We supply walking exhibits to science museums and gait laboratories, and our first two customers are waiting.
We need human-size legs that walk downhill on their own weight.

1. They walk down a ramp, or on a treadmill tilted to the same slope, with no motor, battery or sensor. Customers' slopes run from 3 to 5 degrees.
2. They look like an adult's legs: hip 750 to 950 mm above the floor, with knees that bend as the leg swings.
3. Nobody holds them while they walk, and they must not topple sideways. The treadmill's belt is 400 mm wide, so keep the whole width under 350 mm.
4. Steps are even, with no limp, through runs of 20 minutes indoors at 15 to 30 °C.
5. On a hard ramp a landing can peak at 1,100 N, at worst all on one foot. Demonstrators will also let a fully folded lower leg drop straight. Neither may bend or break anything.
6. One person lifts them onto the ramp: 10 kg at most.
7. A customer's technician must be able to set them for the slope, and change a bent limb, on site with hand tools.
8. We will sell two a year. The first pair ships this season, so nothing can wait for moulds or dies.
9. Parts and machining should cost no more than €15,000 a unit.
10. The maker is a small machine shop with three-axis mills, lathes and a cylindrical grinder. It has one machinist, buys in laser cutting and surface treatment, and has no welding fixtures.

# The design

**What a 3 degree slope pays for**

A step of about 0.38 m at 3 degrees drops the hip 20 mm. I budget 8 kg; the pieces as drawn come to an estimated 9 kg. The slope therefore gives about 88 N × 0.02 m = 1.8 J a step, and friction, rebound and scuffing all draw on it. Plain bushes at the hip could take 0.15 × 88 N × 10 mm × 0.9 rad = 0.12 J of that, so every pivot gets lightly oiled, shielded ball bearings.

The structure is sized for 1,100 N on one foot.

**Staying upright without holding**

| Question | Taken | Rejected, and why |
|---|---|---|
| Sideways balance | Outer pair and inner pair, swinging in turn | Two single legs: a knee 56 mm wide puts each foot's centre at least 28 mm from the middle. Feet broad enough to reach under the weight would collide in passing |
| Inner leg | Two legs tied together | One middle leg on a wide foot: it needs its own stronger knee, shank and foot, with more programs to pay for out of €15,000 a unit |
| Straight knee in stance | Sole set ahead of the leg | A latch: it must release at every step |
| Limit of the stride | Padded bars 90 to 109 mm down the thigh | Pegs on the hubs: an estimated 100 N m at 21 mm is 4.8 kN, against at most 1.1 kN at the bars |
| Outer knees in step | Cables through the hip | A cross-tube: the inner shanks swing through its place |

The leg centres lie 42 and 126 mm from the middle. The inner soles' outer edges are 55 mm out. Passing knees keep 22 mm between pulley and cover, and the whole is 308 mm wide.

Thigh and shank are 390 and 378 mm long, and the sole lies 72 mm below the ankle. The hip stands at 840 mm.

**A knee that locks itself**

The sole rolls on a 120 mm arc whose centre is 64 mm ahead of the shank. Even at landing on the widest stride, contact is 64 − 120 × sin 11.6° = 40 mm ahead of the leg. The push from floor to hip passes in front of the knee and holds it on its stop.

That stop takes the worst load. With 1,100 N on one upright leg, the push passes 64 × 390/840 = 30 mm ahead of the knee. I expect the rubber to yield 5.8 degrees, which adds 21 mm. The moment is 1,100 × 0.051 = 56 N m, or about 1.6 kN on the stop's 36 mm lever.

The pad is a solid plug of FKM, 70 Shore A, 20 mm across, with 15 mm standing free. A lively rubber would throw the shank back, so that it lands bent and buckles. A plug harder than 75 Shore would leave the blow to the leg's metal, which also springs back. An M8 bolt above it sets the knee straight.

The kneecap that carries the bolt sees about 235 MPa at its lower screw. That is close to the yield of 6061-T6, so this piece alone is 7075-T6.

**Two outer legs that land together**

The outer legs are fixed to one hollow shaft, 20 mm outside and 14 mm inside. Play of 0.01 mm at its 9 mm end radius would become 0.9 mm at the sole. Both legs are therefore clamped in a jig, and hub and shaft are drilled and reamed together for a 6 mm pin. At an estimated 50 N m the pin pushes with 3.4 kN on 6 × 1.9 mm of wall, or 300 MPa, so the shaft is quenched and tempered 42CrMo4. The price is a matched set: a new hub or shaft must be reamed with its mates.

The inner legs turn on two 6804 bearings. A bridge with two dowels a side keeps their knees on one axis.

**Setting the stride**

Two clamps on each outer thigh carry wishbones to a bar in front and one behind. Their rubber sleeves stop the inner thighs at 26 degrees. Sliding the clamps up 26 mm widens this to 33 for steeper slopes, and engraved ticks show the setting. The loop adds weight to the outer pair, so the inner leg carries steel trim weights and a bob.

**Limbs from stock tube**

Square tube gives flat faces for screws and needs no welding. In steel, the same eight tubes would add about 2.4 kg and break the 10 kg limit. Knee and ankle blocks plug in with two M5 screws on the rear wall, the side that stance pulls. The hubs are also bonded, because the bars' blows reverse.

**Made without moulds or dies**

| Pieces | Material | Process, and what it asks |
|---|---|---|
| Hubs, knee heads, forks, ankles | 6061-T6 | Milled from the sides, then on end for plug or slot |
| Bridge, clamps, wishbones, strikers, brackets, rockers | 6061-T6 | Milled; flat outlines |
| Loop bars | 6061-T6 | Round bar, mitred on the saw, then milled and tapped |
| Kneecaps | 7075-T6 | Milled from plate; engraved |
| Hip sleeve, collars, caps, covers, pulleys, knobs | 6061-T6 | Turned; pilots and rims on one axis |
| Thigh and shank tubes | 6063-T6 | Sawn, milled to length, drilled; outer thighs engraved |
| Hip shaft | 42CrMo4 | Turned from thick tube, milled, ground |
| Knee pins | C45 | Turned, ground |
| Trim weights; bob | S235 | Laser-cut; turned |
| Stop bolts, shank ties | Stainless 303 | Turned |
| Foot plates | Acetal | Laser-cut |
| Knee and fold pads | FKM | Cut from cord and strip |
| Soles; stop sleeves | Natural rubber | Laser-cut sheet; cut tube |

Bought parts are two hip bearings, eight flanged knee bearings, cables with their adjusters and nipples, dowels, screws and nuts.

**Cables**

There is no wiring. Two Bowden cables run from a pulley on one outer knee, up the thigh, through the hip shaft and down to the other knee. The shaft moves with the outer thighs, so the housings do not flex at the hip.

**Assembly and service**

1. Build each foot and shank, then join it to its knee head and thigh. Slide the clamps onto the outer thighs before their hubs are bonded in.
2. Ream the outer hubs with the shaft, mark all three and part them.
3. Slide on the sleeve and inner legs, with bridge and shank ties; tighten the ties last.
4. Add collars and outer legs, press in the pins, then fit the loop.
5. Thread the cables, set the knees straight, compare swing periods and trim.

**Verdicts**

| Need | Verdict |
|---|---|
| 1. Unpowered, 3 to 5 degrees | No power: met. Slope: missed at the steep end. I expect steady walking to 4 degrees, doubt at 4.5 and a miss at 5. Longer wishbones, with shorter bars and sleeves to fit between them, must widen the stride beyond 33 degrees; their reach has to be worked out, then tested from 3 to 5 degrees |
| 2. Adult look | Met: hip at 840 mm, free knees |
| 3. Sideways balance, 350 mm | Width met: 308 mm. Balance to be tested |
| 4. Even steps, 20 minutes | To be tested. The pads warm up, so their rebound must be tried warm, in a room at 30 °C, and their stiffness from a cold start at 15 °C |
| 5. 1,100 N on one foot; dropped shank | To be tested. The closest margin is the shank tube's end, at an estimated 140 MPa against a yield of about 170 MPa for 6063-T6. Its fatigue under repeated landings has still to be worked out |
| 6. 10 kg | Met on the estimate of 9 kg; weigh the first unit |
| 7. Hand tools | Shank tubes: met. Stride: met from 26 to 33 degrees, by the clamps' pinch screws; the setting for a 5 degree slope waits for the longer wishbones. Thigh tubes: met with spares, because their hubs are bonded. Each walker ships with four spare thighs with hubs bonded in: the outer pair with its clamps on and reamed with its own shaft, the inner pair with its own bearings and dowels. A bent outer thigh is changed as that whole set. The cables run through its shaft, so they are drawn out and threaded again. Hex keys, spanners, a screwdriver for the cables' nipples, and a hammer and punch for the hip pins do it. The spares add to the cost |
| 8. No moulds or dies, this season | No moulds or dies: met, though the shop must make a leg jig and some drilling jigs. Delivery: not yet scheduled; the one machinist's hours and the bought parts' lead times must be set against the season |
| 9. €15,000 | Not costed: parts, machining and the spare thighs must be priced before release. Stock tube, and shank, knee and foot blocks shared by all four legs, serve it |
| 10. Shop | Met: milling, turning, grinding and bought-in cutting; no welding |

Knee stops and loop can nip a finger, so lift and carry the walker by its hip. Triangles 11 mm high warn of both places: one on each kneecap's nose, and one in front and one behind on each outer thigh, just under the loop. They are engraved 0.2 mm deep, to be filled with black paint that the model doesn't show yet. The instructions keep visitors behind a barrier and have a folded leg dropped only from the foot.

The model that follows doesn't yet have the longer wishbones, or their shorter bars and sleeves. These hold up its release. It shows one walker without its spares, so the spare thighs must be made on top of its counts.

design.py (build123d, millimetres) builds the pieces and their assembly, and ends with product, the parts list, where each made piece names the folder of its shop programs. Its other words: bodies: what moves as one, the first standing still; joins: how the copies of a body hold; joints: a tree, each at 0 in the pose drawn; after: joints that move first; holds_by: the pair that keeps a setting, or hand, or load; stops: copies that meet at the end of a range; couples: gears, screws, belts and cables; rocks: how it rocks; cables: drawn only; order: each copy with the way it comes from, and how far; show: about six seconds of the product at work; yearly: how many are made in a year; spec: the ratings, loads, sizes and flows of such a product; balances: it walks, flies, swims or balances. Part 1 of 2:

FILE: design.py
"""Passive walking legs: two outer legs and a twin inner leg on one hip shaft, with free knees and rocker feet."""
import math
from collections import defaultdict, namedtuple
from functools import cache

from build123d import *


# Each limb is drawn about its upper joint: +X forward, +Y to the walker's left, the limb hanging along -Z.
THIGH, SHANK, ANKLE_HEIGHT = 390, 378, 72
LEG = THIGH + SHANK + ANKLE_HEIGHT
INNER_Y, OUTER_Y = 42, 126  # four legs at even steps
SWING, FOLD = 13.5, 21
SWING_FOLD = 45  # degrees: a knee's fold in the swing
STEP_TIME = 0.75  # seconds, on a slope of about 3 degrees

# Standard threads, screws and bearings. Every step is a knock, so all screws go in with threadlocker.
PITCH = {3: 0.5, 4: 0.7, 5: 0.8, 6: 1.0, 8: 1.25}
CLEAR = {3: 3.4, 4: 4.5, 5: 5.5, 6: 6.6}
SINK = {3: 6.72, 4: 8.96}  # ISO 10642 heads
M5_BORE, M6_BORE = 9.5, 11  # counterbores for ISO 4762 heads
DOWEL, DOWEL_LENGTH, SLIP = 4, 12, 0.03  # ISO 2338; the holes of a piece that slides onto two of them are this much over size
HIP_BEARING = (20, 32, 7)  # 6804 ZZ C3, oiled
KNEE_BEARING, KNEE_FLANGE = (10, 26, 8), (28, 2)  # F6000 ZZ C3, flanged, oiled
PRESS = 0.02  # seats of hip bearings and dowels are this much under size (N7)
KNEE_PRESS = 0.01  # lighter (M7), so the knees' bearings keep their play; flange and cover hold them
LEAD_IN, SHORT_LEAD_IN = 0.5, 0.3
JIG_POINT = 118  # degrees: the drills' points
EDGE = 0.5

# Leg tubes and the spigots that enter them. Knees and ankles only screw in, so a bent tube or a loop clamp can be changed: their screws hold
# the spigot flat on the rear wall, which stance and knee strike always pull. The hubs are bonded too, because the loop's blows reverse.
THIGH_TUBE, THIGH_CORNER = 30, 5
SHANK_TUBE, SHANK_CORNER = 28, 4
THIGH_WALL, SHANK_WALL = 3, 1.5
SPIGOT_PLAY, SPIGOT_CORNER, SPIGOT_LENGTH, SPIGOT_LEAD = 0.3, 3, 30, 1
THIGH_SPIGOT, SHANK_SPIGOT = THIGH_TUBE - 2 * THIGH_WALL - SPIGOT_PLAY, SHANK_TUBE - 2 * SHANK_WALL - SPIGOT_PLAY
SPIGOT_X = -SPIGOT_PLAY / 2
SEAM = 0.5  # the chamfer where a tube meets its block
SPIGOT_BORE, SPIGOT_BORE_X = 15, 2.5  # lightening bore, set forward to leave the screws their thread
SPIGOT_SCREWS = (8, 22)  # from the shoulder, on the rear face

# Hip
HUB_R, HUB_WIDTH, HUB_DROP, HUB_CHIN = 21, 36, 27, 2
HUB_SPIGOT, HUB_SHOULDER_BORE = 69, 28
HUB_POCKET, HUB_POCKETS = 16, (39, 58)  # lightening holes in the outer hubs' spigots
HUB_SCREWS = (73, 88)
CAP_THICK, CAP_BORE, CAP_MOUTH, CAP_CIRCLE = 3, 17, 2, 33
SHAFT_D, SHAFT_BORE = HIP_BEARING[0], 14
HUB_FACE, SHAFT_SHOULDER = OUTER_Y + HUB_WIDTH / 2, OUTER_Y - HUB_WIDTH / 2
END_PLAY = 0.3  # at each end of shaft and sleeve
SHAFT_LENGTH = 2 * (HUB_FACE - END_PLAY)
# The shaft and both outer legs are a matched set. They are clamped together in the leg jig, with the knees on one line, and both
# cross-pin holes are drilled and reamed through hub and shaft in that one holding. The three are marked before they are parted.
HIP_PIN, HIP_PIN_LENGTH, HIP_PIN_Y = 6, 40, 118  # ISO 8734 m6: it carries the torque from one outer leg to the other
HIP_PIN_HOLE = HIP_PIN - PRESS  # one reamer for hub and shaft, right through, so the pin can be driven out
SHAFT_SEAT, SHAFT_SLIDE_D = 119, 19.96  # the middle seats the bearings, which slide up to it
HUB_BORE, SHAFT_END_D = 18, 17.97  # each outer hub stops on a shoulder; the pin clocks it, and then its set screw takes up the play
HUB_FLAT, COLLAR_FLAT, SHAFT_FLAT_LENGTH = 8.5, 9.2, 10
COLLAR_D, COLLAR_WAIST, COLLAR_RING = 36, 30, 20
COLLAR_NOSE, COLLAR_NOSE_LENGTH, COLLAR_BORE, COLLAR_SCREW = 22.5, 2, 20, 11
COLLAR_PLAY = 0.5  # room to set each collar against its bearing
COLLAR_Y = INNER_Y + HUB_WIDTH / 2
COLLAR_LENGTH = SHAFT_SHOULDER - COLLAR_Y - COLLAR_PLAY
SLEEVE_D, SLEEVE_BORE, SLEEVE_LENGTH = 24, 20.2, 2 * (COLLAR_Y - HIP_BEARING[2] - END_PLAY)
CABLE_SLOT, CABLE_SLOT_LENGTH, SHAFT_SLOT_Y, COLLAR_SLOT_Y = 10, 20, 75, 80

# Bridge between the inner thighs, and the weights that match the inner leg to the outer pair
BRIDGE_WIDTH, BRIDGE_POST, BRIDGE_POST_SPAN = 2 * INNER_Y - THIGH_TUBE, 20, (58, 88)
BRIDGE_SCREWS, BRIDGE_DOWELS = (66, 79), (54, 90)  # the dowels run through hub and tube, and keep both inner knees on one axis
BRIDGE_DOWEL, BRIDGE_DOWEL_LENGTH, BRIDGE_DOWEL_PROUD = 5, 35, 5.5
ARM_WIDTH, ARM_HALF, ARM_FOOT, ARM_CHIN, ARM_BLEND = 20, 12, 100, 48, 5
CREST_BACK, CREST_FRONT, CREST_TOP, CREST_R = 11, 27, 10, 7.5
NOSE_FRONT, NOSE_TOP, NOSE_R = 45, 24, 10
BOB_D, BOB_LENGTH, BOB_X = 20, 20, 31  # it swings 2 mm inside the front bar when the loop is raised as far as it goes
BOB_RECESS = 6.5  # for its screw's head
TRIM_WIDTH, TRIM_THICK, TRIM_TOP, TRIM_BOTTOM, TRIM_CORNER = 20, 4, 102, 236, 1.5
TRIM_SCREW_END = 12

# Loop: from two clamps on each outer thigh, wishbones run inward to a stop bar ahead and one behind.
# Raising the clamps, until the upper ones meet the hubs, widens the stride from 26 to 33 degrees. That should serve slopes of 3 to 4; 5 needs longer wishbones.
CLAMP_DROPS, CLAMP_HEIGHT, CLAMP_WALL, CLAMP_CORNER, CLAMP_EDGE = (60, 112), 14, 4, 3.5, 1
CLAMP_SEAT = (27, -4)  # where a wishbone's screw enters the clamp
CLAMP_SLIT, CLAMP_LUG, CLAMP_LUG_ROOT, CLAMP_LUG_REACH, CLAMP_PINCH = 3, 21, 16.5, 28.5, 22.5
CLAMP_BORE = THIGH_TUBE + 0.2  # it slides on the tube until its screw is drawn up
WISHBONE_ANGLE, WISHBONE_REACH, WISHBONE_THICK, WISHBONE_LEG, WISHBONE_TIP, WISHBONE_CROTCH, WISHBONE_ROUND = 55, 78, 5, 14, 10, 3.5, 2
BAR_D, BUFFER_D, BUFFER_LENGTH = 20, 24, 102
BAR_TIP = 8  # the mitres' points are cut back to this far from the axis
KNOB_D, KNOB_HEIGHT, KNOB_ROUND, KNOB_FLOOR, KNOB_BORE = 16, 7, 2.5, 4, 10
PILOT_SEAT, PILOT_D, PILOT_LENGTH = 8, 7.97, 2.5  # round each of the loop's screws a pilot locates the joint and takes the blow
TICKS, TICK_STEP, TICK_LENGTH, TICK_WIDTH, TICK_DEPTH = 5, 5, 10, 1, 0.2  # the stride's scale, behind each outer thigh

# Warning marks, where a finger can be nipped: on each kneecap's nose, and on each outer thigh under the loop. A 1 mm cutter reaches all round them.
MARK_CIRCLE, MARK_CORNER, MARK_STROKE, MARK_BAR, MARK_BAR_AT, MARK_DOT_AT = 16, 1, 1.2, 3.2, 1.4, -2.4
KNEECAP_MARK, LOOP_MARK = 20.5, -135

# Knee
HEAD_R, HEAD_TOP, HEAD_BLEND = 24, 105, 10
HEAD_POCKET, HEAD_POCKET_R = 10, 13.5  # lightening holes between the cheeks
HEAD_HOLLOW, FORK_HOLLOW, ANKLE_HOLLOW = 55, 33, 50
CHEEK_R, CHEEK_IN, CHEEK_OUT, CHEEK_DROP = 26, 16, 25, 36
FORK_FLOOR, FORK_DROP, TIE_DROP = 25, 77, 56
KNEE_PLAY = 0.3  # the head floats this much between the inner rings, so nothing preloads the bearings
BOSS_D, BOSS_Y = 14, CHEEK_IN - KNEE_PLAY / 2
FLANGE_SEAT, FLANGE_Y = 28.5, CHEEK_IN + KNEE_BEARING[2] - KNEE_FLANGE[1]  # the shoulder on which each bearing's flange stops
PIN_HEAD, PIN_HEAD_THICK, PIN_DIMPLE = 12, 2, 5
PIN_D, PIN_LENGTH, PIN_LEAD, PIN_GROOVE_D, PIN_GROOVE_WIDTH = 9.99, 49, 1, 8.5, 6  # 10 g6
PIN_SEAT = CHEEK_IN + KNEE_BEARING[2]
KNEE_SET_SCREW, COLLAR_SET_SCREW, HUB_SET_SCREW = 16, 8, 12  # lengths
COVER_D, COVER_THICK, COVER_BORE, COVER_EDGE = 50, 3, 13, 1
COVER_PILOT, COVER_RELIEF, COVER_CIRCLE, COVER_PLAY = 28.3, 21, 38, 0.15
COVER_STEP = CHEEK_OUT - CHEEK_IN - KNEE_BEARING[2] - COVER_PLAY
KNEECAP_WIDTH, STOP_X, STOP_CORNER = 16, 36, 2
STOP_BOLT, STOP_BOLT_LENGTH, STOP_BOLT_HEAD, STOP_BOLT_ROUND = 8, 30, 4, 1  # it sets the knee straight; its head covers the whole pad
STOP_RELIEF_D, STOP_RELIEF, STOP_SLOT, STOP_SLOT_DEPTH = 6.2, 3, 1.5, 2
STOP_SEAT = 19  # of the screws in kneecap and striker
KNEECAP_TOP, KNEECAP_FRONT, KNEECAP_NOSE, KNEECAP_STEP, KNEECAP_BOTTOM, KNEECAP_HEEL, KNEECAP_BLEND = 82, 25, 44, 32, 13, 26, 3.5
KNEECAP_SCREWS, STRIKER_SCREWS = (53, 71), (-47, -65)
STRIKER_TOP, STRIKER_LIP, STRIKER_CHIN, STRIKER_TAIL, STRIKER_BLEND = 9, 16, (36, -26), (22, -76), 12
# The pad is a solid plug of dead rubber, FKM of 70 Shore A, since a shank that rebounds lands bent and buckles. There is no metal in it.
# It must be no harder than 75: a harder plug leaves the blow to the leg's metal, which springs back.
# A heel strike of 1100 N on one foot, or a shank that drops from its full fold (2.5 J), squeezes it by a quarter at most.
KNEE_PAD, KNEE_PAD_LENGTH = 20, 20
PAD_SEAT, PAD_SEAT_DEPTH = 19.5, 5  # it is pushed tight into this seat and bonded; the floor takes the blow
PAD_FLOOR = -STRIKER_TOP - PAD_SEAT_DEPTH
STRIKER_WIDTH = 22
STRIKER_BACK, STRIKER_NOSE = STOP_X - STRIKER_WIDTH / 2, STOP_X + STRIKER_WIDTH / 2
FOLD_LAND = 135  # degrees of fold at which the head's back would lie flat on the slope behind the fork's floor
FOLD_PAD, FOLD_PAD_LENGTH, FOLD_PAD_SEAT, FOLD_PAD_AT = 10, 20, 3, 28.5  # a pad in that slope takes the blow of a fall

# Cables that keep the outer knees in step
CABLE_Y, CABLE_R = 31, 22.5
HOUSING_D, WIRE_D, HOUSING_BEND = 4, 1.2, 50  # PTFE-lined; the wires are set just slack, so they run freely
HOUSING_Y, HOUSING_Z = 94, 2  # its run beside the thigh, and its height in the shaft's bore
PULLEY_THICK, PULLEY_BORE, PULLEY_D = 9, 14, 52
GROOVE_WIDTH, GROOVE_D = 2, 2 * CABLE_R - WIRE_D
NIPPLE_D, NIPPLE_LENGTH, NIPPLE_ANGLE = 5, 6, 40  # a screw nipple grips both wires, and slips before they break
BRACKET_Z, BRACKET_HEIGHT, BRACKET_FOOT, BRACKET_BAR, BRACKET_BLEND = 36, 10, 22, 11, 4
BRACKET_SCREWS = (-5.5, 5.5)
ADJUSTER_D, ADJUSTER_HEAD, ADJUSTER_THREAD, ADJUSTER_LIFT = 10, 25, 16, 6

# Ankle and foot, drawn about the ankle bolt
ANKLE_R, ANKLE_WAIST, ANKLE_TOP, ANKLE_BLEND = 12.5, 11, 55, 10
ANKLE_ROOM = ANKLE_R + 1
ANKLE_SLOT, ANKLE_SLOT_TOP, EAR_THICK, EAR_HALF, EAR_ROOT, EAR_TOP = 14, 26.5, 13.9, 10, 18, 26
EAR_DOWELS, EAR_DOWEL_LENGTH = (18, -8), 24  # two dowels carry the foot's moment, and end short of the caps
ANKLE_CAP_D, ANKLE_CAP_THICK, ANKLE_CAP_EDGE = 20, 3, 1
TIE_D, TIE_LENGTH, TIE_THREAD = 12, 2 * INNER_Y - SHANK_TUBE, 15
FOOT_WIDTH, SOLE_THICK = 26, 3
SOLE_R, SOLE_AHEAD, SOLE_ROLL = 120, 64, 19  # the rolling arc: radius, centre ahead of the shank, degrees each way
SOLE_END_R, SOLE_HEEL, SOLE_TOE = 58, 80, 60
SOLE_FLAT = 3.5  # a short straight between the arcs
TOE_R, TOE_ANGLE, TOE_BACK, TOE_RAMP = 13, 66, 111, 6
INSTEP_Z, INSTEP_SLOPE, HEEL_RAMP, HEEL_TOP, FOOT_EDGE = -3, 7, 28, 2, 0.6
RIM, TOP_BAR, RECESS_DEPTH, RECESS_TOE, FOOT_BLEND = 3.5, 3, 5, 126, 4.5
LEDGE, POCKET_ENDS, WEB = 2, (12, 110), 2  # the web lets one foot take a whole heel strike
PLATE_THICK, PLATE_PLAY, PLATE_SCREWS = 1.5, 0.3, ((5, -27), (117, -30))


def polar(centre, radius, angle):
    """The point at that many degrees forward of straight below the centre."""
    return centre[0] + radius * math.sin(math.radians(angle)), centre[1] - radius * math.cos(math.radians(angle))


def flank(radius, half, drop):
    """Where the straight flank from (half, -drop) touches the round end of a pear-shaped boss."""
    return polar((0, 0), radius, math.degrees(math.atan2(half, drop) + math.acos(radius / math.hypot(half, drop))))


def fold_limit():
    """The fold at which the fold pad's inner edge meets the blend on the head's back."""
    half, reach = THIGH_TUBE / 2, HEAD_R + HEAD_BLEND
    along, behind = FOLD_PAD_AT - FOLD_PAD / 2, half + FOLD_PAD_SEAT - FOLD_PAD
    r = math.hypot(along, behind)
    blend = math.asin((half + HEAD_BLEND) / reach) - math.acos((r ** 2 + reach ** 2 - HEAD_BLEND ** 2) / (2 * r * reach))
    return FOLD_LAND - math.degrees(blend - math.atan2(behind, along))


ALONG = Vector(1, 0, 0).rotate(Axis.Z, WISHBONE_ANGLE)  # the right front wishbone, from its clamps to its bar
SQUARE = ALONG.rotate(Axis.Z, -90)
BAR_X, BAR_HALF = CLAMP_SEAT[0] + WISHBONE_REACH * ALONG.X, OUTER_Y - CLAMP_SEAT[1] - WISHBONE_REACH * ALONG.Y
BAR_DROP = sum(CLAMP_DROPS) / 2
STRIDE = math.degrees(math.atan2(BAR_X, BAR_DROP) - math.asin((THIGH_TUBE + BUFFER_D) / 2 / math.hypot(BAR_X, BAR_DROP)))
MID_STANCE = math.degrees(math.atan2(SOLE_AHEAD, LEG - SOLE_R))  # the hip is highest when the stance leg trails by this angle
KNEE_FOLD = fold_limit()
THIGH_LENGTH = THIGH - HUB_DROP - HEAD_TOP
SHANK_LENGTH = SHANK - FORK_DROP - ANKLE_TOP
SOLE_CENTRE = (SOLE_AHEAD, SOLE_R - ANKLE_HEIGHT)
HEEL_CENTRE, TOE_CENTRE = (polar(polar(SOLE_CENTRE, SOLE_R - SOLE_END_R, s * SOLE_ROLL), SOLE_FLAT, s * (SOLE_ROLL + 90)) for s in (-1, 1))
NOSE_CENTRE = polar(TOE_CENTRE, SOLE_END_R - SOLE_THICK - TOE_R, TOE_ANGLE)
FRONT, REAR, LEFT, RIGHT, UP, DOWN = (1, 0, 0), (-1, 0, 0), (0, 1, 0), (0, -1, 0), (0, 0, 1), (0, 0, -1)


# ---------------------------------------------------------------- features that several pieces share

# A hole from its mouth at "at", on a face that looks toward "out". tap, ream: the finished depth; sink: a countersink; bore: a counterbore's diameter and depth;
# point: the angle of the drill's cone, drawn where a smaller hole goes on from it.
HoleSpec = namedtuple("HoleSpec", "at out d depth through tap ream sink bore point", defaults=(False, 0, 0, 0, None, 0))


def aim(at, out, x_dir=None):
    """The place whose +Z looks toward out."""
    return Plane(origin=at, z_dir=out, x_dir=x_dir or (UP if abs(Vector(out).X) > 0.9 else FRONT)).location


def through(at, out, d, depth, **more):
    return HoleSpec(at, out, d, depth, True, **more)


def tapped(at, out, size, thread, depth=None):
    """Blind, with three pitches of pilot under the thread, or open at that depth."""
    return HoleSpec(at, out, size, depth or thread + 3 * PITCH[size], bool(depth), tap=thread)


def lead_in(at, out, d, width=LEAD_IN):
    """A chamfer on the far mouth of a bore."""
    return HoleSpec(at, out, d, 0, sink=round(d) + 2 * width)


def dowel_hole(at, out, seat):
    return HoleSpec(at, out, DOWEL - PRESS, seat + 2, ream=seat)


def pilot_seat(at, out):
    return HoleSpec(at, out, PILOT_SEAT, PILOT_LENGTH + 0.5, ream=PILOT_LENGTH, sink=PILOT_SEAT + 2 * SHORT_LEAD_IN, point=JIG_POINT)


def pilot(hole):
    """The drill that goes ahead of a tap or reamer."""
    return hole.d - PITCH[hole.d] if hole.tap else round(hole.d - 0.2, 1) if hole.ream else hole.d


def drill(holes):
    """Cuts the holes into the piece that is being built."""
    top = (Align.CENTER, Align.CENTER, Align.MAX)
    for h in holes:
        with Locations(aim(h.at, h.out)):
            if h.depth:
                Cylinder(pilot(h) / 2, h.depth, align=top, mode=Mode.SUBTRACT)
            if h.tap or h.ream:
                Cylinder(h.d / 2, h.tap or h.ream, align=top, mode=Mode.SUBTRACT)
            if h.sink:
                Cone(0, h.sink / 2, h.sink / 2, align=top, mode=Mode.SUBTRACT)
            if h.point:
                with Locations((0, 0, -h.depth)):
                    Cone(0, pilot(h) / 2, pilot(h) / 2 / math.tan(math.radians(h.point / 2)), align=top, mode=Mode.SUBTRACT)
            if h.bore:
                Cylinder(h.bore[0] / 2, h.bore[1], align=top, mode=Mode.SUBTRACT)


def ring_of(count, circle):
    """Evenly spaced points on a bolt circle, the first at the top."""
    return [polar((0, 0), circle / 2, 180 + 360 * k / count) for k in range(count)]


def warning_mark(x, z):
    """Engraves a triangle, point up, in the front or rear face of the piece that is being built. Its exclamation mark is left standing."""
    side = math.copysign(1, x)
    with BuildSketch(Plane(origin=(x, 0, z), x_dir=(0, side, 0), z_dir=(side, 0, 0))) as mark:
        Polygon(*ring_of(3, MARK_CIRCLE), align=None)
        fillet(mark.vertices(), MARK_CORNER)
        with Locations((0, MARK_BAR_AT)):
            SlotCenterToCenter(MARK_BAR, MARK_STROKE, rotation=90, mode=Mode.SUBTRACT)
        with Locations((0, MARK_DOT_AT)):
            Circle(MARK_STROKE / 2, mode=Mode.SUBTRACT)
    extrude(mark.sketch, amount=TICK_DEPTH, dir=(-side, 0, 0), mode=Mode.SUBTRACT)


def corners(sketch, *points):
    """The vertices of a sketch that lie nearest those points."""
    return [sketch.vertices().sort_by_distance((*p, 0))[0] for p in points]


def rim_edges(part, y):
    """The outline's edges on both side faces, at +-y."""
    return [e for f in part.faces().filter_by(Axis.Y) if abs(abs(f.center().Y) - y) < 1e-6 for e in f.outer_wire().edges()]


def pear(radius, half, drop):
    """A round boss whose straight flanks run down to a shoulder."""
    x, z = flank(radius, half, drop)
    with BuildSketch(Plane.XZ) as outline:
        with BuildLine():
            ThreePointArc((x, z), (0, radius), (-x, z))
            Polyline((-x, z), (-half, -drop), (half, -drop), (x, z))
        make_face()
    return outline.sketch


def square(size, corner, z, x=0):
    with BuildSketch(Plane.XY.offset(z)) as section:
        with Locations((x, 0)):
            RectangleRounded(size, size, corner)
    return section.sketch


def spigot(part, size, shoulder, length, x=0):
    """Adds the plug that enters a leg tube: upward for a positive length."""
    extrude(square(size, SPIGOT_CORNER, shoulder, x), amount=length)
    chamfer(part.edges().group_by(Axis.Z)[-1 if length > 0 else 0], SPIGOT_LEAD)


def screwed_spigot(part, size, shoulder, way):
    """Chamfers the seam, and adds a plug that lies on its tube's rear wall."""
    chamfer(part.edges().group_by(Axis.Z)[-1 if way > 0 else 0], SEAM)
    spigot(part, size, shoulder, way * SPIGOT_LENGTH, SPIGOT_X)


def half_section(*points):
    """Half of a turned piece, as (radius, z) corners."""
    with BuildSketch(Plane.XZ) as section:
        Polygon(*points, align=None)
    return section.sketch


def ring_section(outside, bore, length, edge=0.0):
    r, b = outside / 2, bore / 2
    rim = [(r - edge, 0), (r, edge), (r, length - edge), (r - edge, length)] if edge else [(r, 0), (r, length)]
    return half_section((b, 0), *rim, (b, length))


def leg_tube(size, corner, wall, top, length, holes, ticks=(), marks=()):
    with BuildPart() as tube:
        with BuildSketch(Plane.XY.offset(-top)):
            RectangleRounded(size, size, corner)
            RectangleRounded(size - 2 * wall, size - 2 * wall, corner - wall, mode=Mode.SUBTRACT)
        extrude(amount=-length)
        drill(holes)
        for z in ticks:
            with BuildSketch(Plane.YZ.offset(-size / 2)):
                with Locations((0, z)):
                    SlotCenterToCenter(TICK_LENGTH, TICK_WIDTH)
            extrude(amount=TICK_DEPTH, mode=Mode.SUBTRACT)
        for x, z in marks:
            warning_mark(x, z)
    return tube.part


def spigot_holes(size, shoulder, way, hollow):
    """The lightening bore, that deep, and the threads for the tube's screws."""
    wall = size / 2 + SPIGOT_BORE_X - SPIGOT_BORE / 2 + 1
    return [HoleSpec((SPIGOT_X + SPIGOT_BORE_X, 0, shoulder + way * SPIGOT_LENGTH), (0, 0, way), SPIGOT_BORE, hollow),
            *[tapped((SPIGOT_X - size / 2, 0, shoulder + way * s), REAR, 5, wall, wall) for s in SPIGOT_SCREWS]]


def rear_holes(size, wall, end, way):
    return [through((-size / 2, 0, end + way * s), REAR, CLEAR[5], wall) for s in SPIGOT_SCREWS]


# ---------------------------------------------------------------- hip

def pin_hole(y, z, radius, mouth):
    """One piece's share of a hole that is reamed through hub and shaft together, and the chamfers on its two mouths."""
    return [through((radius, y, z), FRONT, HIP_PIN_HOLE, 2 * radius, ream=2 * radius),
            *[lead_in((s * radius, y, z), (s, 0, 0), HIP_PIN_HOLE, mouth) for s in (-1, 1)]]


HUB_PIN_HOLES = pin_hole(OUTER_Y - HIP_PIN_Y, 0, HUB_R, LEAD_IN)
OUTER_HUB_HOLES = [
    *[through((0, -THIGH_SPIGOT / 2, -drop), RIGHT, HUB_POCKET, THIGH_SPIGOT) for drop in HUB_POCKETS],
    through((0, -HUB_WIDTH / 2, 0), RIGHT, HUB_BORE, HUB_WIDTH, ream=HUB_WIDTH, sink=HUB_BORE + 2 * LEAD_IN),
    lead_in((0, HUB_WIDTH / 2, 0), LEFT, HUB_BORE, SHORT_LEAD_IN),
    *[tapped((x, -HUB_WIDTH / 2, z), RIGHT, 3, 7) for x, z in ring_of(4, CAP_CIRCLE)],
    *[tapped((0, s * THIGH_SPIGOT / 2, -drop), (0, s, 0), 4, 9, THIGH_SPIGOT / 2) for drop in HUB_SCREWS for s in (-1, 1)],
    tapped((0, 0, HUB_R), UP, 6, HUB_R - HUB_BORE / 2 + 1, HUB_R - HUB_BORE / 2 + 1),
]
INNER_HUB_HOLES = [
    through((0, -HUB_WIDTH / 2, 0), RIGHT, HUB_SHOULDER_BORE, HUB_WIDTH),
    HoleSpec((0, -HUB_WIDTH / 2, 0), RIGHT, HIP_BEARING[1] - PRESS, HIP_BEARING[2], ream=HIP_BEARING[2], sink=HIP_BEARING[1] + 2 * LEAD_IN),
    *[through((0, -THIGH_SPIGOT / 2, -drop), RIGHT, CLEAR[5], THIGH_SPIGOT) for drop in BRIDGE_SCREWS],
    *[through((0, -HUB_WIDTH / 2, -drop), RIGHT, BRIDGE_DOWEL - PRESS, HUB_WIDTH, ream=HUB_WIDTH) for drop in BRIDGE_DOWELS],
]


def hub_outline():
    return pear(HUB_R, THIGH_TUBE / 2, HUB_DROP)


def hub(holes):
    with BuildPart() as part:
        extrude(hub_outline(), amount=HUB_WIDTH / 2, both=True)
        chamfer(part.edges().group_by(Axis.Z)[0].filter_by(Axis.X), HUB_CHIN)
        spigot(part, THIGH_SPIGOT, -HUB_DROP, -HUB_SPIGOT)
        drill(holes)
    return part.part


@cache
def make_outer_hub():
    return hub(OUTER_HUB_HOLES + HUB_PIN_HOLES)


@cache
def make_inner_hub():
    return hub(INNER_HUB_HOLES)


SHAFT_FLATS = [(0, flat, s * y) for flat, y in ((HUB_FLAT, OUTER_Y), (COLLAR_FLAT, COLLAR_Y + COLLAR_SCREW)) for s in (-1, 1)]
SHAFT_PIN_HOLES = [hole for s in (-1, 1) for hole in pin_hole(0, s * HIP_PIN_Y, HUB_BORE / 2, 1.5 * LEAD_IN)]


def cable_slot(z):
    """The way by which both cables enter the hip shaft from below."""
    with BuildSketch(Plane.XZ) as slot:
        with Locations((0, z)):
            SlotOverall(CABLE_SLOT_LENGTH, CABLE_SLOT, rotation=90)
    return slot.sketch


@cache
def make_hip_shaft():
    r, m, e, b, end, seat = SHAFT_D / 2, SHAFT_SLIDE_D / 2, SHAFT_END_D / 2, SHAFT_BORE / 2, SHAFT_LENGTH / 2, SHAFT_SEAT / 2
    half = [(r, seat), (m, seat), (m, SHAFT_SHOULDER - SHORT_LEAD_IN), (m - SHORT_LEAD_IN, SHAFT_SHOULDER), (e, SHAFT_SHOULDER),
            (e, end - LEAD_IN), (e - LEAD_IN, end), (b, end)]
    with BuildPart() as shaft:
        revolve(half_section(*half, *[(x, -z) for x, z in reversed(half)]), Axis.Z)
        with Locations(*SHAFT_FLATS):
            Box(SHAFT_D, r, SHAFT_FLAT_LENGTH, align=(Align.CENTER, Align.MIN, Align.CENTER), mode=Mode.SUBTRACT)
        for s in (-1, 1):
            extrude(cable_slot(s * SHAFT_SLOT_Y), amount=SHAFT_D, dir=RIGHT, mode=Mode.SUBTRACT)
        drill(SHAFT_PIN_HOLES)
    return shaft.part


COLLAR_HOLES = [tapped((0, COLLAR_D / 2, COLLAR_SCREW), LEFT, 5, (COLLAR_D - COLLAR_BORE) / 2 + 1, (COLLAR_D - COLLAR_BORE) / 2 + 1)]


@cache
def make_hip_collar():
    b, n, r, w = COLLAR_BORE / 2, COLLAR_NOSE / 2, COLLAR_D / 2, COLLAR_WAIST / 2
    with BuildPart() as collar:
        revolve(half_section((b, 0), (n, 0), (n, COLLAR_NOSE_LENGTH), (r - EDGE, COLLAR_NOSE_LENGTH), (r, COLLAR_NOSE_LENGTH + EDGE),
                             (r, COLLAR_RING - EDGE), (r - EDGE, COLLAR_RING), (w, COLLAR_RING),
                             (w, COLLAR_LENGTH - EDGE), (w - EDGE, COLLAR_LENGTH), (b, COLLAR_LENGTH)), Axis.Z)
        extrude(cable_slot(COLLAR_SLOT_Y - COLLAR_Y), amount=COLLAR_D, dir=RIGHT, mode=Mode.SUBTRACT)
        drill(COLLAR_HOLES)
    return collar.part


@cache
def make_hip_sleeve():
    with BuildPart() as sleeve:
        revolve(ring_section(SLEEVE_D, SLEEVE_BORE, SLEEVE_LENGTH, EDGE), Axis.Z)
    return sleeve.part


CAP_HOLES = [through((x, y, CAP_THICK), UP, CLEAR[3], CAP_THICK, sink=SINK[3]) for x, y in ring_of(4, CAP_CIRCLE)]


@cache
def make_hip_cap():
    b = CAP_BORE / 2
    with BuildPart() as cap:
        revolve(half_section((b, 0), (HUB_R, 0), (HUB_R, CAP_THICK - EDGE), (HUB_R - EDGE, CAP_THICK),
                             (b + CAP_MOUTH, CAP_THICK), (b, CAP_THICK - CAP_MOUTH)), Axis.Z)
        drill(CAP_HOLES)
    return cap.part


BRIDGE_HOLES = [
    *[tapped((0, s * BRIDGE_WIDTH / 2, -drop), (0, s, 0), 5, 12) for drop in BRIDGE_SCREWS for s in (-1, 1)],
    *[through((0, -BRIDGE_WIDTH / 2, -drop), RIGHT, BRIDGE_DOWEL + SLIP, BRIDGE_WIDTH, ream=BRIDGE_WIDTH, sink=BRIDGE_DOWEL + 2 * LEAD_IN) for drop in BRIDGE_DOWELS],
    *[lead_in((0, BRIDGE_WIDTH / 2, -drop), LEFT, BRIDGE_DOWEL) for drop in BRIDGE_DOWELS],
    tapped((BOB_X, 0, -ARM_CHIN), DOWN, 6, 15),
]


def bridge_outline():
    """The arm between the thighs: a crest, and a nose that carries the bob ahead of the leg."""
    crest, nose = [(CREST_FRONT, -CREST_TOP), (CREST_BACK, -CREST_TOP)], (NOSE_FRONT, -NOSE_TOP)
    body = [(CREST_BACK, -HUB_DROP), (-ARM_HALF, -HUB_DROP), (-ARM_HALF, -ARM_FOOT), (ARM_HALF, -ARM_FOOT), (ARM_HALF, -ARM_CHIN), (NOSE_FRONT, -ARM_CHIN)]
    with BuildSketch(Plane.XZ) as outline:
        Polygon(*body, nose, (CREST_FRONT, -NOSE_TOP), *crest, align=None)
        fillet(corners(outline, *crest), CREST_R)
        fillet(corners(outline, nose), NOSE_R)
        fillet(corners(outline, *body, (CREST_FRONT, -NOSE_TOP)), ARM_BLEND)
    return outline.sketch


def bridge_post():
    with BuildSketch(Plane.XZ) as post:
        with Locations((0, -sum(BRIDGE_POST_SPAN) / 2)):
            SlotCenterToCenter(BRIDGE_POST_SPAN[1] - BRIDGE_POST_SPAN[0], BRIDGE_POST, rotation=90)
    return post.sketch


@cache
def make_bridge():
    with BuildPart() as bridge:
        extrude(bridge_outline(), amount=ARM_WIDTH / 2, both=True)
        extrude(bridge_post(), amount=BRIDGE_WIDTH / 2, both=True)
        drill(BRIDGE_HOLES)
    return bridge.part


@cache
def make_bob():
    with BuildPart() as bob:
        revolve(ring_section(BOB_D, 0, BOB_LENGTH, 2 * EDGE), Axis.Z)
        drill([through((0, 0, BOB_LENGTH), UP, CLEAR[6], BOB_LENGTH, bore=(M6_BORE, BOB_RECESS))])
    return bob.part


# ---------------------------------------------------------------- thighs

TRIM_SCREWS = (TRIM_TOP + TRIM_SCREW_END, TRIM_BOTTOM - TRIM_SCREW_END)
STRIDE_TICKS = [CLAMP_HEIGHT / 2 - CLAMP_DROPS[0] + k * TICK_STEP for k in range(TICKS)]  # read at the upper clamp's top
THIGH_END_HOLES = rear_holes(THIGH_TUBE, THIGH_WALL, HEAD_TOP - THIGH, 1)
OUTER_THIGH_HOLES = [
    *THIGH_END_HOLES,
    *[through((0, s * THIGH_TUBE / 2, -drop), (0, s, 0), CLEAR[4], THIGH_WALL, sink=SINK[4]) for drop in HUB_SCREWS for s in (-1, 1)],
]
INNER_THIGH_HOLES = [
    *THIGH_END_HOLES,
    *[through((0, s * THIGH_TUBE / 2, -drop), (0, s, 0), CLEAR[5], THIGH_WALL) for drop in BRIDGE_SCREWS for s in (-1, 1)],
    *[through((0, -THIGH_TUBE / 2, -drop), RIGHT, BRIDGE_DOWEL + SLIP, THIGH_TUBE, ream=THIGH_TUBE) for drop in BRIDGE_DOWELS],
    *[tapped((0, s * THIGH_TUBE / 2, -drop), (0, s, 0), 3, THIGH_WALL, THIGH_WALL) for drop in TRIM_SCREWS for s in (-1, 1)],
]


@cache
def make_outer_thigh():
    marks = [(s * THIGH_TUBE / 2, LOOP_MARK) for s in (-1, 1)]
    return leg_tube(THIGH_TUBE, THIGH_CORNER, THIGH_WALL, HUB_DROP, THIGH_LENGTH, OUTER_THIGH_HOLES, STRIDE_TICKS, marks)


@cache
def make_inner_thigh():
    return leg_tube(THIGH_TUBE, THIGH_CORNER, THIGH_WALL, HUB_DROP, THIGH_LENGTH, INNER_THIGH_HOLES)


TRIM_MIDDLE = (TRIM_TOP + TRIM_BOTTOM) / 2
TRIM_HOLES = [through((0, TRIM_MIDDLE - drop, TRIM_THICK), UP, CLEAR[3], TRIM_THICK, sink=SINK[3]) for drop in TRIM_SCREWS]


def trim_outline():
    with BuildSketch() as outline:
        RectangleRounded(TRIM_WIDTH, TRIM_BOTTOM - TRIM_TOP, TRIM_CORNER)
    return outline.sketch


@cache
def make_trim_weight():
    with BuildPart() as weight:
        extrude(trim_outline(), amount=TRIM_THICK)
        drill(TRIM_HOLES)
    return weight.part


# ---------------------------------------------------------------- loop

LUG = CLAMP_LUG - CLAMP_SLIT / 2
SEAT_DEPTH = (CLAMP_SEAT[0] - THIGH_TUBE / 2) / SQUARE.X + 2
CLAMP_HOLES = [
    *[pilot_seat((s * CLAMP_SEAT[0], CLAMP_SEAT[1], 0), (s * SQUARE.X, SQUARE.Y, 0)) for s in (-1, 1)],
    *[tapped((s * CLAMP_SEAT[0], CLAMP_SEAT[1], 0), (s * SQUARE.X, SQUARE.Y, 0), 5, SEAT_DEPTH, SEAT_DEPTH) for s in (-1, 1)],
    through((CLAMP_LUG, CLAMP_PINCH, 0), FRONT, CLEAR[5], LUG),
    tapped((-CLAMP_LUG, CLAMP_PINCH, 0), REAR, 5, LUG, LUG),
]


def clamp_outline():
    """A ring with a slanted seat for each wishbone, and two lugs on the inner side."""
    wall, seat = THIGH_TUBE / 2 + CLAMP_WALL, Vector(CLAMP_SEAT)
    heel, tip = seat - ALONG * (wall + seat.Y) / ALONG.Y, seat + ALONG * (WISHBONE_LEG / 2 + CLAMP_CORNER)
    half = [(heel.X, heel.Y), (tip.X, tip.Y), (CLAMP_LUG, CLAMP_LUG_ROOT), (CLAMP_LUG, CLAMP_LUG_REACH)]
    with BuildSketch() as outline:
        Polygon(*half, *[(-x, y) for x, y in reversed(half)], align=None)
        fillet(corners(outline, *[(s * x, y) for x, y in half[:3] for s in (-1, 1)]), CLAMP_CORNER)
    return outline.sketch


@cache
def make_loop_clamp():
    with BuildPart() as clamp:
        extrude(clamp_outline(), amount=CLAMP_HEIGHT / 2, both=True)
        chamfer(clamp.faces().filter_by(Axis.Z).edges(), CLAMP_EDGE)
        extrude(square(CLAMP_BORE, THIGH_CORNER, 0), amount=CLAMP_HEIGHT, both=True, mode=Mode.SUBTRACT)
        Box(CLAMP_SLIT, CLAMP_LUG_REACH, CLAMP_HEIGHT, align=(Align.CENTER, Align.MIN, Align.CENTER), mode=Mode.SUBTRACT)
        drill(CLAMP_HOLES)
    return clamp.part


WISHBONE_ENDS = [(0, BAR_DROP - drop) for drop in CLAMP_DROPS]
WISHBONE_HOLES = [
    *[through((x, y, -PILOT_LENGTH), DOWN, CLEAR[5], PILOT_LENGTH + WISHBONE_THICK) for x, y in WISHBONE_ENDS],
    through((WISHBONE_REACH, 0, 0), DOWN, PILOT_SEAT, WISHBONE_THICK, ream=WISHBONE_THICK),
    lead_in((WISHBONE_REACH, 0, WISHBONE_THICK), UP, PILOT_SEAT, SHORT_LEAD_IN),
]


def wishbone_outline():
    """Two legs that meet in a round tip."""
    with BuildSketch() as outline:
        for end in WISHBONE_ENDS:
            SlotCenterPoint((WISHBONE_REACH / 2, end[1] / 2), end, WISHBONE_LEG)
        with Locations((WISHBONE_REACH, 0)):
            Circle(WISHBONE_TIP)
        fillet(corners(outline, (WISHBONE_REACH / 2, 0), *[(WISHBONE_REACH - WISHBONE_TIP / 2, s * WISHBONE_TIP) for s in (-1, 1)]), WISHBONE_CROTCH)
    return outline.sketch


@cache
def make_wishbone():
    with BuildPart() as wishbone:
        extrude(wishbone_outline(), amount=WISHBONE_THICK)
        fillet(wishbone.edges().group_by(Axis.Z)[-1], WISHBONE_ROUND)
        with Locations(*WISHBONE_ENDS):
            Cylinder(PILOT_D / 2, PILOT_LENGTH, align=(Align.CENTER, Align.CENTER, Align.MAX))
        chamfer(wishbone.edges().group_by(Axis.Z)[0], SHORT_LEAD_IN)
        drill(WISHBONE_HOLES)
    return wishbone.part


BAR_TAP = BAR_D / 2 / SQUARE.X + 3
BAR_ENDS = [((0, s * BAR_HALF, 0), (SQUARE.X, -s * SQUARE.Y, 0)) for s in (-1, 1)]
BAR_HOLES = [*[pilot_seat(*end) for end in BAR_ENDS], *[tapped(*end, 5, BAR_TAP, BAR_TAP) for end in BAR_ENDS]]


def bar_outline():
    """The bar from above: each end is mitred to its wishbone."""
    slope = ALONG.Y / ALONG.X
    half = [(BAR_D, BAR_HALF - BAR_D * slope), (-BAR_TIP, BAR_HALF + BAR_TIP * slope), (-BAR_D, BAR_HALF + BAR_TIP * slope)]
    with BuildSketch() as outline:
        Polygon(*half, *[(x, -y) for x, y in reversed(half)], align=None)
    return outline.sketch


@cache
def make_loop_bar():
    with BuildPart() as bar:
        Cylinder(BAR_D / 2, 2 * OUTER_Y, rotation=(90, 0, 0))
        extrude(bar_outline(), amount=BAR_D, both=True, mode=Mode.INTERSECT)
        drill(BAR_HOLES)
    return bar.part


@cache
def make_stop_sleeve():
    with BuildPart() as sleeve:
        revolve(ring_section(BUFFER_D, BAR_D, BUFFER_LENGTH), Axis.Z)
    return sleeve.part


@cache
def make_corner_knob():
    """Its pilot runs through the wishbone's tip into the bar."""
    r, b, p, tip = KNOB_D / 2, CLEAR[5] / 2, PILOT_D / 2, -WISHBONE_THICK - PILOT_LENGTH
    with BuildPart() as knob:
        revolve(half_section((b, tip), (p - SHORT_LEAD_IN, tip), (p, tip + SHORT_LEAD_IN), (p, 0), (r, 0), (r, KNOB_HEIGHT),
                             (KNOB_BORE / 2, KNOB_HEIGHT), (KNOB_BORE / 2, KNOB_FLOOR), (b, KNOB_FLOOR)), Axis.Z)
        fillet(knob.edges().filter_by(GeomType.CIRCLE).group_by(Axis.Z)[-1].sort_by(SortBy.RADIUS)[-1], KNOB_ROUND)
    return knob.part


# ---------------------------------------------------------------- knee

KNEECAP_DOWEL, STRIKER_DOWEL = sum(KNEECAP_SCREWS) / 2, sum(STRIKER_SCREWS) / 2
HEAD_HOLES = [
    through((0, -BOSS_Y, 0), RIGHT, KNEE_BEARING[0], 2 * BOSS_Y, ream=2 * BOSS_Y, sink=KNEE_BEARING[0] + 2 * LEAD_IN),
    lead_in((0, BOSS_Y, 0), LEFT, KNEE_BEARING[0]),
    *[through((x, -THIGH_TUBE / 2, z), RIGHT, HEAD_POCKET, THIGH_TUBE) for x, z in (polar((0, 0), HEAD_POCKET_R, 45 + 90 * k) for k in range(4))],
    *[tapped((x, s * THIGH_TUBE / 2, BRACKET_Z), (0, s, 0), 4, 11, THIGH_TUBE / 2) for x in BRACKET_SCREWS for s in (-1, 1)],
    *[tapped((THIGH_TUBE / 2, 0, z), FRONT, 5, 14) for z in KNEECAP_SCREWS],
    dowel_hole((THIGH_TUBE / 2, 0, KNEECAP_DOWEL), FRONT, DOWEL_LENGTH / 2),
    tapped((-HEAD_R, 0, 0), REAR, 5, HEAD_R - 4, HEAD_R - 4),
    *spigot_holes(THIGH_SPIGOT, HEAD_TOP, 1, HEAD_HOLLOW),
]


def head_outline():
    half = THIGH_TUBE / 2
    with BuildSketch(Plane.XZ) as outline:
        Circle(HEAD_R)
        Rectangle(THIGH_TUBE, HEAD_TOP, align=(Align.CENTER, Align.MIN))
        fillet(corners(outline, (-half, HEAD_R), (half, HEAD_R)), HEAD_BLEND)
    return outline.sketch


@cache
def make_knee_head():
    with BuildPart() as head:
        extrude(head_outline(), amount=THIGH_TUBE / 2, both=True)
        fillet([e for e in rim_edges(head, THIGH_TUBE / 2) if e.center().Z < HEAD_TOP - 1], THIGH_CORNER)
        Cylinder(BOSS_D / 2, 2 * BOSS_Y, rotation=(90, 0, 0))
        chamfer(rim_edges(head, BOSS_Y), LEAD_IN)
        screwed_spigot(head, THIGH_SPIGOT, HEAD_TOP, 1)
        drill(HEAD_HOLES)
    return head.part


CHEEK = CHEEK_OUT - CHEEK_IN
FORK_HOLES = [
    through((0, -CHEEK_OUT, 0), RIGHT, KNEE_BEARING[1] - KNEE_PRESS, 2 * CHEEK_OUT, ream=2 * CHEEK_OUT),
    *[HoleSpec((0, s * CHEEK_OUT, 0), (0, s, 0), FLANGE_SEAT, CHEEK_OUT - FLANGE_Y) for s in (-1, 1)],
    *[lead_in((0, s * FLANGE_Y, 0), (0, s, 0), KNEE_BEARING[1] - KNEE_PRESS, SHORT_LEAD_IN) for s in (-1, 1)],
    *[tapped((x, s * CHEEK_OUT, z), (0, s, 0), 3, CHEEK, CHEEK) for x, z in ring_of(3, COVER_CIRCLE) for s in (-1, 1)],
    through((0, -SHANK_TUBE / 2, -TIE_DROP), RIGHT, CLEAR[6], SHANK_TUBE),
    *[tapped((SHANK_TUBE / 2, 0, z), FRONT, 5, 13) for z in STRIKER_SCREWS],
    dowel_hole((SHANK_TUBE / 2, 0, STRIKER_DOWEL), FRONT, DOWEL_LENGTH / 2),
    *spigot_holes(SHANK_SPIGOT, -FORK_DROP, -1, FORK_HOLLOW),
]


LAND = Plane(Rot(0, -FOLD_LAND, 0) * aim((-THIGH_TUBE / 2, 0, FOLD_PAD_AT), FRONT))  # the slope, about the middle of its pad


def fork_outline():
    return pear(CHEEK_R, SHANK_TUBE / 2, CHEEK_DROP)


@cache
def make_knee_fork():
    with BuildPart() as fork:
        extrude(fork_outline(), amount=CHEEK_OUT, both=True)
        with Locations((0, 0, -FORK_FLOOR)):
            Box(3 * CHEEK_R, 2 * CHEEK_IN, 3 * CHEEK_R, align=(Align.CENTER, Align.CENTER, Align.MIN), mode=Mode.SUBTRACT)
        extrude(square(SHANK_TUBE, SHANK_CORNER, -CHEEK_DROP), amount=CHEEK_DROP - FORK_DROP)
        with BuildSketch(LAND):
            Rectangle(2 * FOLD_PAD_AT, 2 * CHEEK_IN)
        extrude(amount=CHEEK_R, mode=Mode.SUBTRACT)
        with BuildSketch(LAND):
            SlotCenterToCenter(FOLD_PAD_LENGTH, FOLD_PAD, rotation=90)
        extrude(amount=-FOLD_PAD_SEAT, mode=Mode.SUBTRACT)
        screwed_spigot(fork, SHANK_SPIGOT, -FORK_DROP, -1)
        drill(FORK_HOLES)
    return fork.part


@cache
def make_fold_pad():
    with BuildPart() as pad:
        Box(FOLD_PAD, FOLD_PAD_LENGTH, FOLD_PAD)
    return pad.part


PIN_HOLES = [HoleSpec((0, 0, -PIN_LENGTH), DOWN, PIN_DIMPLE, 2 * PIN_DIMPLE, sink=PIN_DIMPLE + 2 * LEAD_IN), HoleSpec((0, 0, PIN_HEAD_THICK), UP, PIN_DIMPLE, 2 * PIN_DIMPLE)]


@cache
def make_knee_pin():
    """Pushed in up to its head, and locked in the knee head by a set screw in its groove, whichever way it is turned."""
    r, h, g = PIN_D / 2, PIN_HEAD / 2, PIN_GROOVE_D / 2
    low, high = -PIN_SEAT - PIN_GROOVE_WIDTH / 2, -PIN_SEAT + PIN_GROOVE_WIDTH / 2
    with BuildPart() as pin:
        revolve(half_section((0, -PIN_LENGTH), (r - PIN_LEAD, -PIN_LENGTH), (r, PIN_LEAD - PIN_LENGTH), (r, low), (g, low), (g, high), (r, high), (r, 0),
                             (h, 0), (h, PIN_HEAD_THICK - EDGE), (h - EDGE, PIN_HEAD_THICK), (0, PIN_HEAD_THICK)), Axis.Z)
        drill(PIN_HOLES)
    return pin.part


def cover_back(bore):
    """The pilot that enters the fork and shuts the bearing's flange in."""
    return [(bore / 2, 0), (COVER_RELIEF / 2, 0), (COVER_RELIEF / 2, -COVER_STEP), (COVER_PILOT / 2, -COVER_STEP), (COVER_PILOT / 2, 0)]


def cover_holes(thick):
    return [through((x, y, thick), UP, CLEAR[3], thick, sink=SINK[3]) for x, y in ring_of(3, COVER_CIRCLE)]


@cache
def make_knee_cover():
    r, b = COVER_D / 2, COVER_BORE / 2
    with BuildPart() as cover:
        revolve(half_section(*cover_back(COVER_BORE), (r, 0), (r, COVER_THICK - COVER_EDGE), (r - COVER_EDGE, COVER_THICK), (b, COVER_THICK)), Axis.Z)
        drill(cover_holes(COVER_THICK))
    return cover.part


GROOVE_Z = CABLE_Y - CHEEK_OUT
NIPPLE_DEPTH = PULLEY_THICK - GROOVE_Z + NIPPLE_LENGTH / 2
PULLEY_HOLES = [*cover_holes(PULLEY_THICK), *[HoleSpec((*polar((0, 0), CABLE_R, s * NIPPLE_ANGLE), PULLEY_THICK), UP, NIPPLE_D, NIPPLE_DEPTH) for s in (-1, 1)]]


@cache
def make_knee_pulley():
    r, b, g, w = PULLEY_D / 2, PULLEY_BORE / 2, GROOVE_D / 2, GROOVE_WIDTH / 2
    with BuildPart() as pulley:
        revolve(half_section(*cover_back(PULLEY_BORE), (r, 0), (r, GROOVE_Z - w), (g, GROOVE_Z - w), (g, GROOVE_Z + w), (r, GROOVE_Z + w),
                             (r, PULLEY_THICK - EDGE), (r - EDGE, PULLEY_THICK), (b, PULLEY_THICK)), Axis.Z)
        drill(PULLEY_HOLES)
    return pulley.part


BRACKET_REACH = CABLE_Y - THIGH_TUBE / 2
BRACKET_DEPTH = BRACKET_REACH + BRACKET_BAR / 2
BRACKET_HOLES = [
    *[tapped((s * CABLE_R, BRACKET_REACH, BRACKET_HEIGHT / 2), UP, 6, BRACKET_HEIGHT, BRACKET_HEIGHT) for s in (-1, 1)],
    *[through((x, BRACKET_DEPTH, 0), LEFT, CLEAR[4], BRACKET_DEPTH) for x in BRACKET_SCREWS],
]


def bracket_outline():
    """A foot on the knee head, and a bar that stands clear of the fork's cheek."""
    under = BRACKET_REACH - BRACKET_BAR / 2
    with BuildSketch() as outline:
        Rectangle(BRACKET_FOOT, BRACKET_REACH, align=(Align.CENTER, Align.MIN))
        with Locations((0, BRACKET_REACH)):
            SlotCenterToCenter(2 * CABLE_R, BRACKET_BAR)
        fillet(corners(outline, (-BRACKET_FOOT / 2, under), (BRACKET_FOOT / 2, under)), BRACKET_BLEND)
    return outline.sketch


@cache
def make_cable_bracket():
    with BuildPart() as bracket:
        extrude(bracket_outline(), amount=BRACKET_HEIGHT / 2, both=True)
        drill(BRACKET_HOLES)
    return bracket.part

def stop_holes(front, back, screws):
    """Two sunk screws with a dowel between them."""
    return [*[through((front, 0, z), FRONT, CLEAR[5], front - back, bore=(M5_BORE, front - STOP_SEAT)) for z in screws],
            through((front, 0, sum(screws) / 2), FRONT, DOWEL, front - back, ream=front - back)]


KNEECAP_HOLES = [*stop_holes(KNEECAP_FRONT, THIGH_TUBE / 2, KNEECAP_SCREWS),
                 tapped((STOP_X, 0, KNEECAP_BOTTOM), DOWN, STOP_BOLT, KNEECAP_STEP - KNEECAP_BOTTOM, KNEECAP_STEP - KNEECAP_BOTTOM)]
STRIKER_HOLES = stop_holes(STRIKER_NOSE, SHANK_TUBE / 2, STRIKER_SCREWS)


def kneecap_outline():
    back = THIGH_TUBE / 2
    round_ = [(KNEECAP_NOSE, KNEECAP_BOTTOM), (KNEECAP_NOSE, KNEECAP_STEP), (KNEECAP_FRONT, KNEECAP_TOP)]
    with BuildSketch(Plane.XZ) as outline:
        Polygon((back, KNEECAP_TOP), (back, KNEECAP_HEEL), (KNEECAP_FRONT, KNEECAP_BOTTOM), *round_[:2], (KNEECAP_FRONT, KNEECAP_STEP), round_[2], align=None)
        fillet(corners(outline, *round_), STOP_CORNER)
        fillet(corners(outline, (KNEECAP_FRONT, KNEECAP_STEP)), KNEECAP_BLEND)
    return outline.sketch


@cache
def make_kneecap():
    with BuildPart() as kneecap:
        extrude(kneecap_outline(), amount=KNEECAP_WIDTH / 2, both=True)
        drill(KNEECAP_HOLES)
        warning_mark(KNEECAP_NOSE, KNEECAP_MARK)
    return kneecap.part


def striker_outline():
    """Its back follows the fork's neck and flank; the pad's seat is sunk in its top."""
    back = SHANK_TUBE / 2
    crook, lip = (back, -CHEEK_DROP - 1), (STRIKER_NOSE, -STRIKER_LIP)
    with BuildSketch(Plane.XZ) as outline:
        Polygon((STRIKER_BACK, -STRIKER_TOP), crook, (back, STRIKER_TAIL[1]), STRIKER_TAIL, STRIKER_CHIN, lip, (STRIKER_NOSE, -STRIKER_TOP), align=None)
        fillet(corners(outline, STRIKER_CHIN), STRIKER_BLEND)
        fillet(corners(outline, STRIKER_TAIL, lip), STOP_CORNER)
    return outline.sketch


def pad_seat():
    with BuildSketch(Plane.XY.offset(-STRIKER_TOP)) as seat:
        with Locations((STOP_X, 0)):
            Circle(PAD_SEAT / 2)
    return seat.sketch


@cache
def make_striker():
    with BuildPart() as striker:
        extrude(striker_outline(), amount=STRIKER_WIDTH / 2, both=True)
        extrude(pad_seat(), amount=-PAD_SEAT_DEPTH, mode=Mode.SUBTRACT)
        chamfer(striker.edges().filter_by(GeomType.CIRCLE).group_by(Axis.Z)[-1], SHORT_LEAD_IN)
        drill(STRIKER_HOLES)
    return striker.part


@cache
def make_knee_pad():
    with BuildPart() as pad:
        revolve(ring_section(KNEE_PAD, 0, KNEE_PAD_LENGTH), Axis.Z)
    return pad.part


@cache
def make_stop_bolt():
    """A flat round head, and a slot in the tip by which it is set and held while its nut is locked."""
    r, h, n, tip = STOP_BOLT / 2, KNEE_PAD / 2, STOP_RELIEF_D / 2, -STOP_BOLT_LENGTH
    with BuildPart() as bolt:
        revolve(half_section((0, tip), (n, tip), (r, tip + r - n), (r, -STOP_RELIEF), (n, -STOP_RELIEF), (n, 0),
                             (h - EDGE, 0), (h, EDGE), (h, STOP_BOLT_HEAD), (0, STOP_BOLT_HEAD)), Axis.Z)
        fillet(bolt.edges().group_by(Axis.Z)[-1], STOP_BOLT_ROUND)
        with Locations((0, 0, tip)):
            Box(2 * STOP_BOLT, STOP_SLOT, 2 * STOP_SLOT_DEPTH, mode=Mode.SUBTRACT)
    return bolt.part


# ---------------------------------------------------------------- shank and foot

SHANK_HOLES = [*rear_holes(SHANK_TUBE, SHANK_WALL, -FORK_DROP, -1), *rear_holes(SHANK_TUBE, SHANK_WALL, ANKLE_TOP - SHANK, 1)]


@cache
def make_shank_tube():
    return leg_tube(SHANK_TUBE, SHANK_CORNER, SHANK_WALL, FORK_DROP, SHANK_LENGTH, SHANK_HOLES)


TIE_HOLES = [tapped((0, 0, 0), DOWN, 6, TIE_THREAD), tapped((0, 0, TIE_LENGTH), UP, 6, TIE_THREAD)]


@cache
def make_shank_tie():
    with BuildPart() as tie:
        revolve(ring_section(TIE_D, 0, TIE_LENGTH, EDGE), Axis.Z)
        drill(TIE_HOLES)
    return tie.part


ANKLE_HOLES = [
    through((0, -SHANK_TUBE / 2, 0), RIGHT, CLEAR[6], SHANK_TUBE),
    *[through((0, -SHANK_TUBE / 2, z), RIGHT, DOWEL - PRESS, SHANK_TUBE, ream=SHANK_TUBE) for z in EAR_DOWELS],
    *spigot_holes(SHANK_SPIGOT, ANKLE_TOP, 1, ANKLE_HOLLOW),
]


def ankle_outline():
    half = SHANK_TUBE / 2
    with BuildSketch(Plane.XZ) as outline:
        Circle(ANKLE_R)
        Polygon((-ANKLE_WAIST, 0), (ANKLE_WAIST, 0), (half, ANKLE_TOP), (-half, ANKLE_TOP), align=None)
        fillet(corners(outline, (-ANKLE_WAIST, ANKLE_R / 2), (ANKLE_WAIST, ANKLE_R / 2)), ANKLE_BLEND)
    return outline.sketch


@cache
def make_ankle():
    with BuildPart() as ankle:
        extrude(ankle_outline(), amount=SHANK_TUBE / 2, both=True)
        fillet([e for e in rim_edges(ankle, SHANK_TUBE / 2) if e.center().Z < ANKLE_TOP - 1], SHANK_CORNER)
        with Locations((0, 0, ANKLE_SLOT_TOP)):
            Box(2 * SHANK_TUBE, ANKLE_SLOT, ANKLE_TOP, align=(Align.CENTER, Align.CENTER, Align.MAX), mode=Mode.SUBTRACT)
        screwed_spigot(ankle, SHANK_SPIGOT, ANKLE_TOP, 1)
        drill(ANKLE_HOLES)
    return ankle.part


@cache
def make_ankle_cap():
    r, b = ANKLE_CAP_D / 2, CLEAR[6] / 2
    with BuildPart() as cap:
        revolve(half_section((b, 0), (r, 0), (r, ANKLE_CAP_THICK - ANKLE_CAP_EDGE), (r - ANKLE_CAP_EDGE, ANKLE_CAP_THICK), (b, ANKLE_CAP_THICK)), Axis.Z)
    return cap.part


def tread(inset, heel, toe):
    """The foot's underside, that far inside the sole's face: heel arc, rolling arc and toe arc, out to those angles."""
    big, small = SOLE_R - inset, SOLE_END_R - inset
    with BuildLine() as line:
        a = RadiusArc(polar(HEEL_CENTRE, small, -heel), polar(HEEL_CENTRE, small, -SOLE_ROLL), -small)
        b = RadiusArc(polar(SOLE_CENTRE, big, -SOLE_ROLL), polar(SOLE_CENTRE, big, SOLE_ROLL), -big)
        c = RadiusArc(polar(TOE_CENTRE, small, SOLE_ROLL), polar(TOE_CENTRE, small, toe), -small)
        Line(a @ 1, b @ 0)
        Line(b @ 1, c @ 0)
    return line.line, a @ 0, c @ 1


def instep(x, below=0):
    """A point on the sloping top bar."""
    return x, INSTEP_Z - below - x * math.tan(math.radians(INSTEP_SLOPE))


def rocker_outline():
    curve, heel, toe = tread(SOLE_THICK, 90, TOE_ANGLE)
    crown = polar(NOSE_CENTRE, TOE_R, 180)
    rise, ramp, root = instep(TOE_BACK - TOE_RAMP), instep(HEEL_RAMP), (EAR_HALF, HEEL_TOP)
    with BuildSketch(Plane.XZ) as outline:
        with BuildLine():
            add(curve)
            RadiusArc(toe, crown, -TOE_R)
            Polyline(crown, (TOE_BACK, crown[1]), rise, ramp, root, (EAR_HALF, EAR_TOP), (-EAR_HALF, EAR_TOP), (-EAR_HALF, EAR_ROOT), heel)
        make_face()
        fillet(corners(outline, rise, ramp, root, (-EAR_HALF, EAR_ROOT)), FOOT_BLEND)
    return outline.sketch


def ankle_room():
    """What is cut from both sides of the heel to leave the ear."""
    r = ANKLE_ROOM
    with BuildSketch(Plane.XZ) as room:
        with BuildLine():
            RadiusArc((0, -r), (r, 0), -r)
            Polyline((r, 0), (r, ANKLE_TOP), (-3 * r, ANKLE_TOP), (-3 * r, -r), (0, -r))
        make_face()
    return room.sketch


def bowl(inset):
    """All that lies inside the tread, that far from the sole's face."""
    curve, heel, toe = tread(inset, 90, 90)
    with BuildSketch() as outline:
        with BuildLine():
            add(curve)
            Polyline(toe, (toe.X, EAR_TOP), (heel.X, EAR_TOP), heel)
        make_face()
    return outline.sketch


def end_corners(sketch):
    """The vertices at heel and toe, beyond the rolling arc."""
    return [v for v in sketch.vertices() if abs(v.X - SOLE_AHEAD) > SOLE_R * math.sin(math.radians(SOLE_ROLL)) + SOLE_FLAT]


def recess_outline(inset=0.0):
    """The seat of a foot plate, inside rim and top bar."""
    toe = RECESS_TOE - inset
    with BuildSketch() as outline:
        Polygon((-ANKLE_TOP, -LEG), (toe, -LEG), instep(toe, TOP_BAR + inset), instep(-ANKLE_TOP, TOP_BAR + inset), align=None)
        add(bowl(SOLE_THICK + RIM + inset), mode=Mode.INTERSECT)
        Circle(ANKLE_ROOM + RIM + inset, mode=Mode.SUBTRACT)
        fillet(end_corners(outline), FOOT_BLEND - inset)
    return outline.sketch
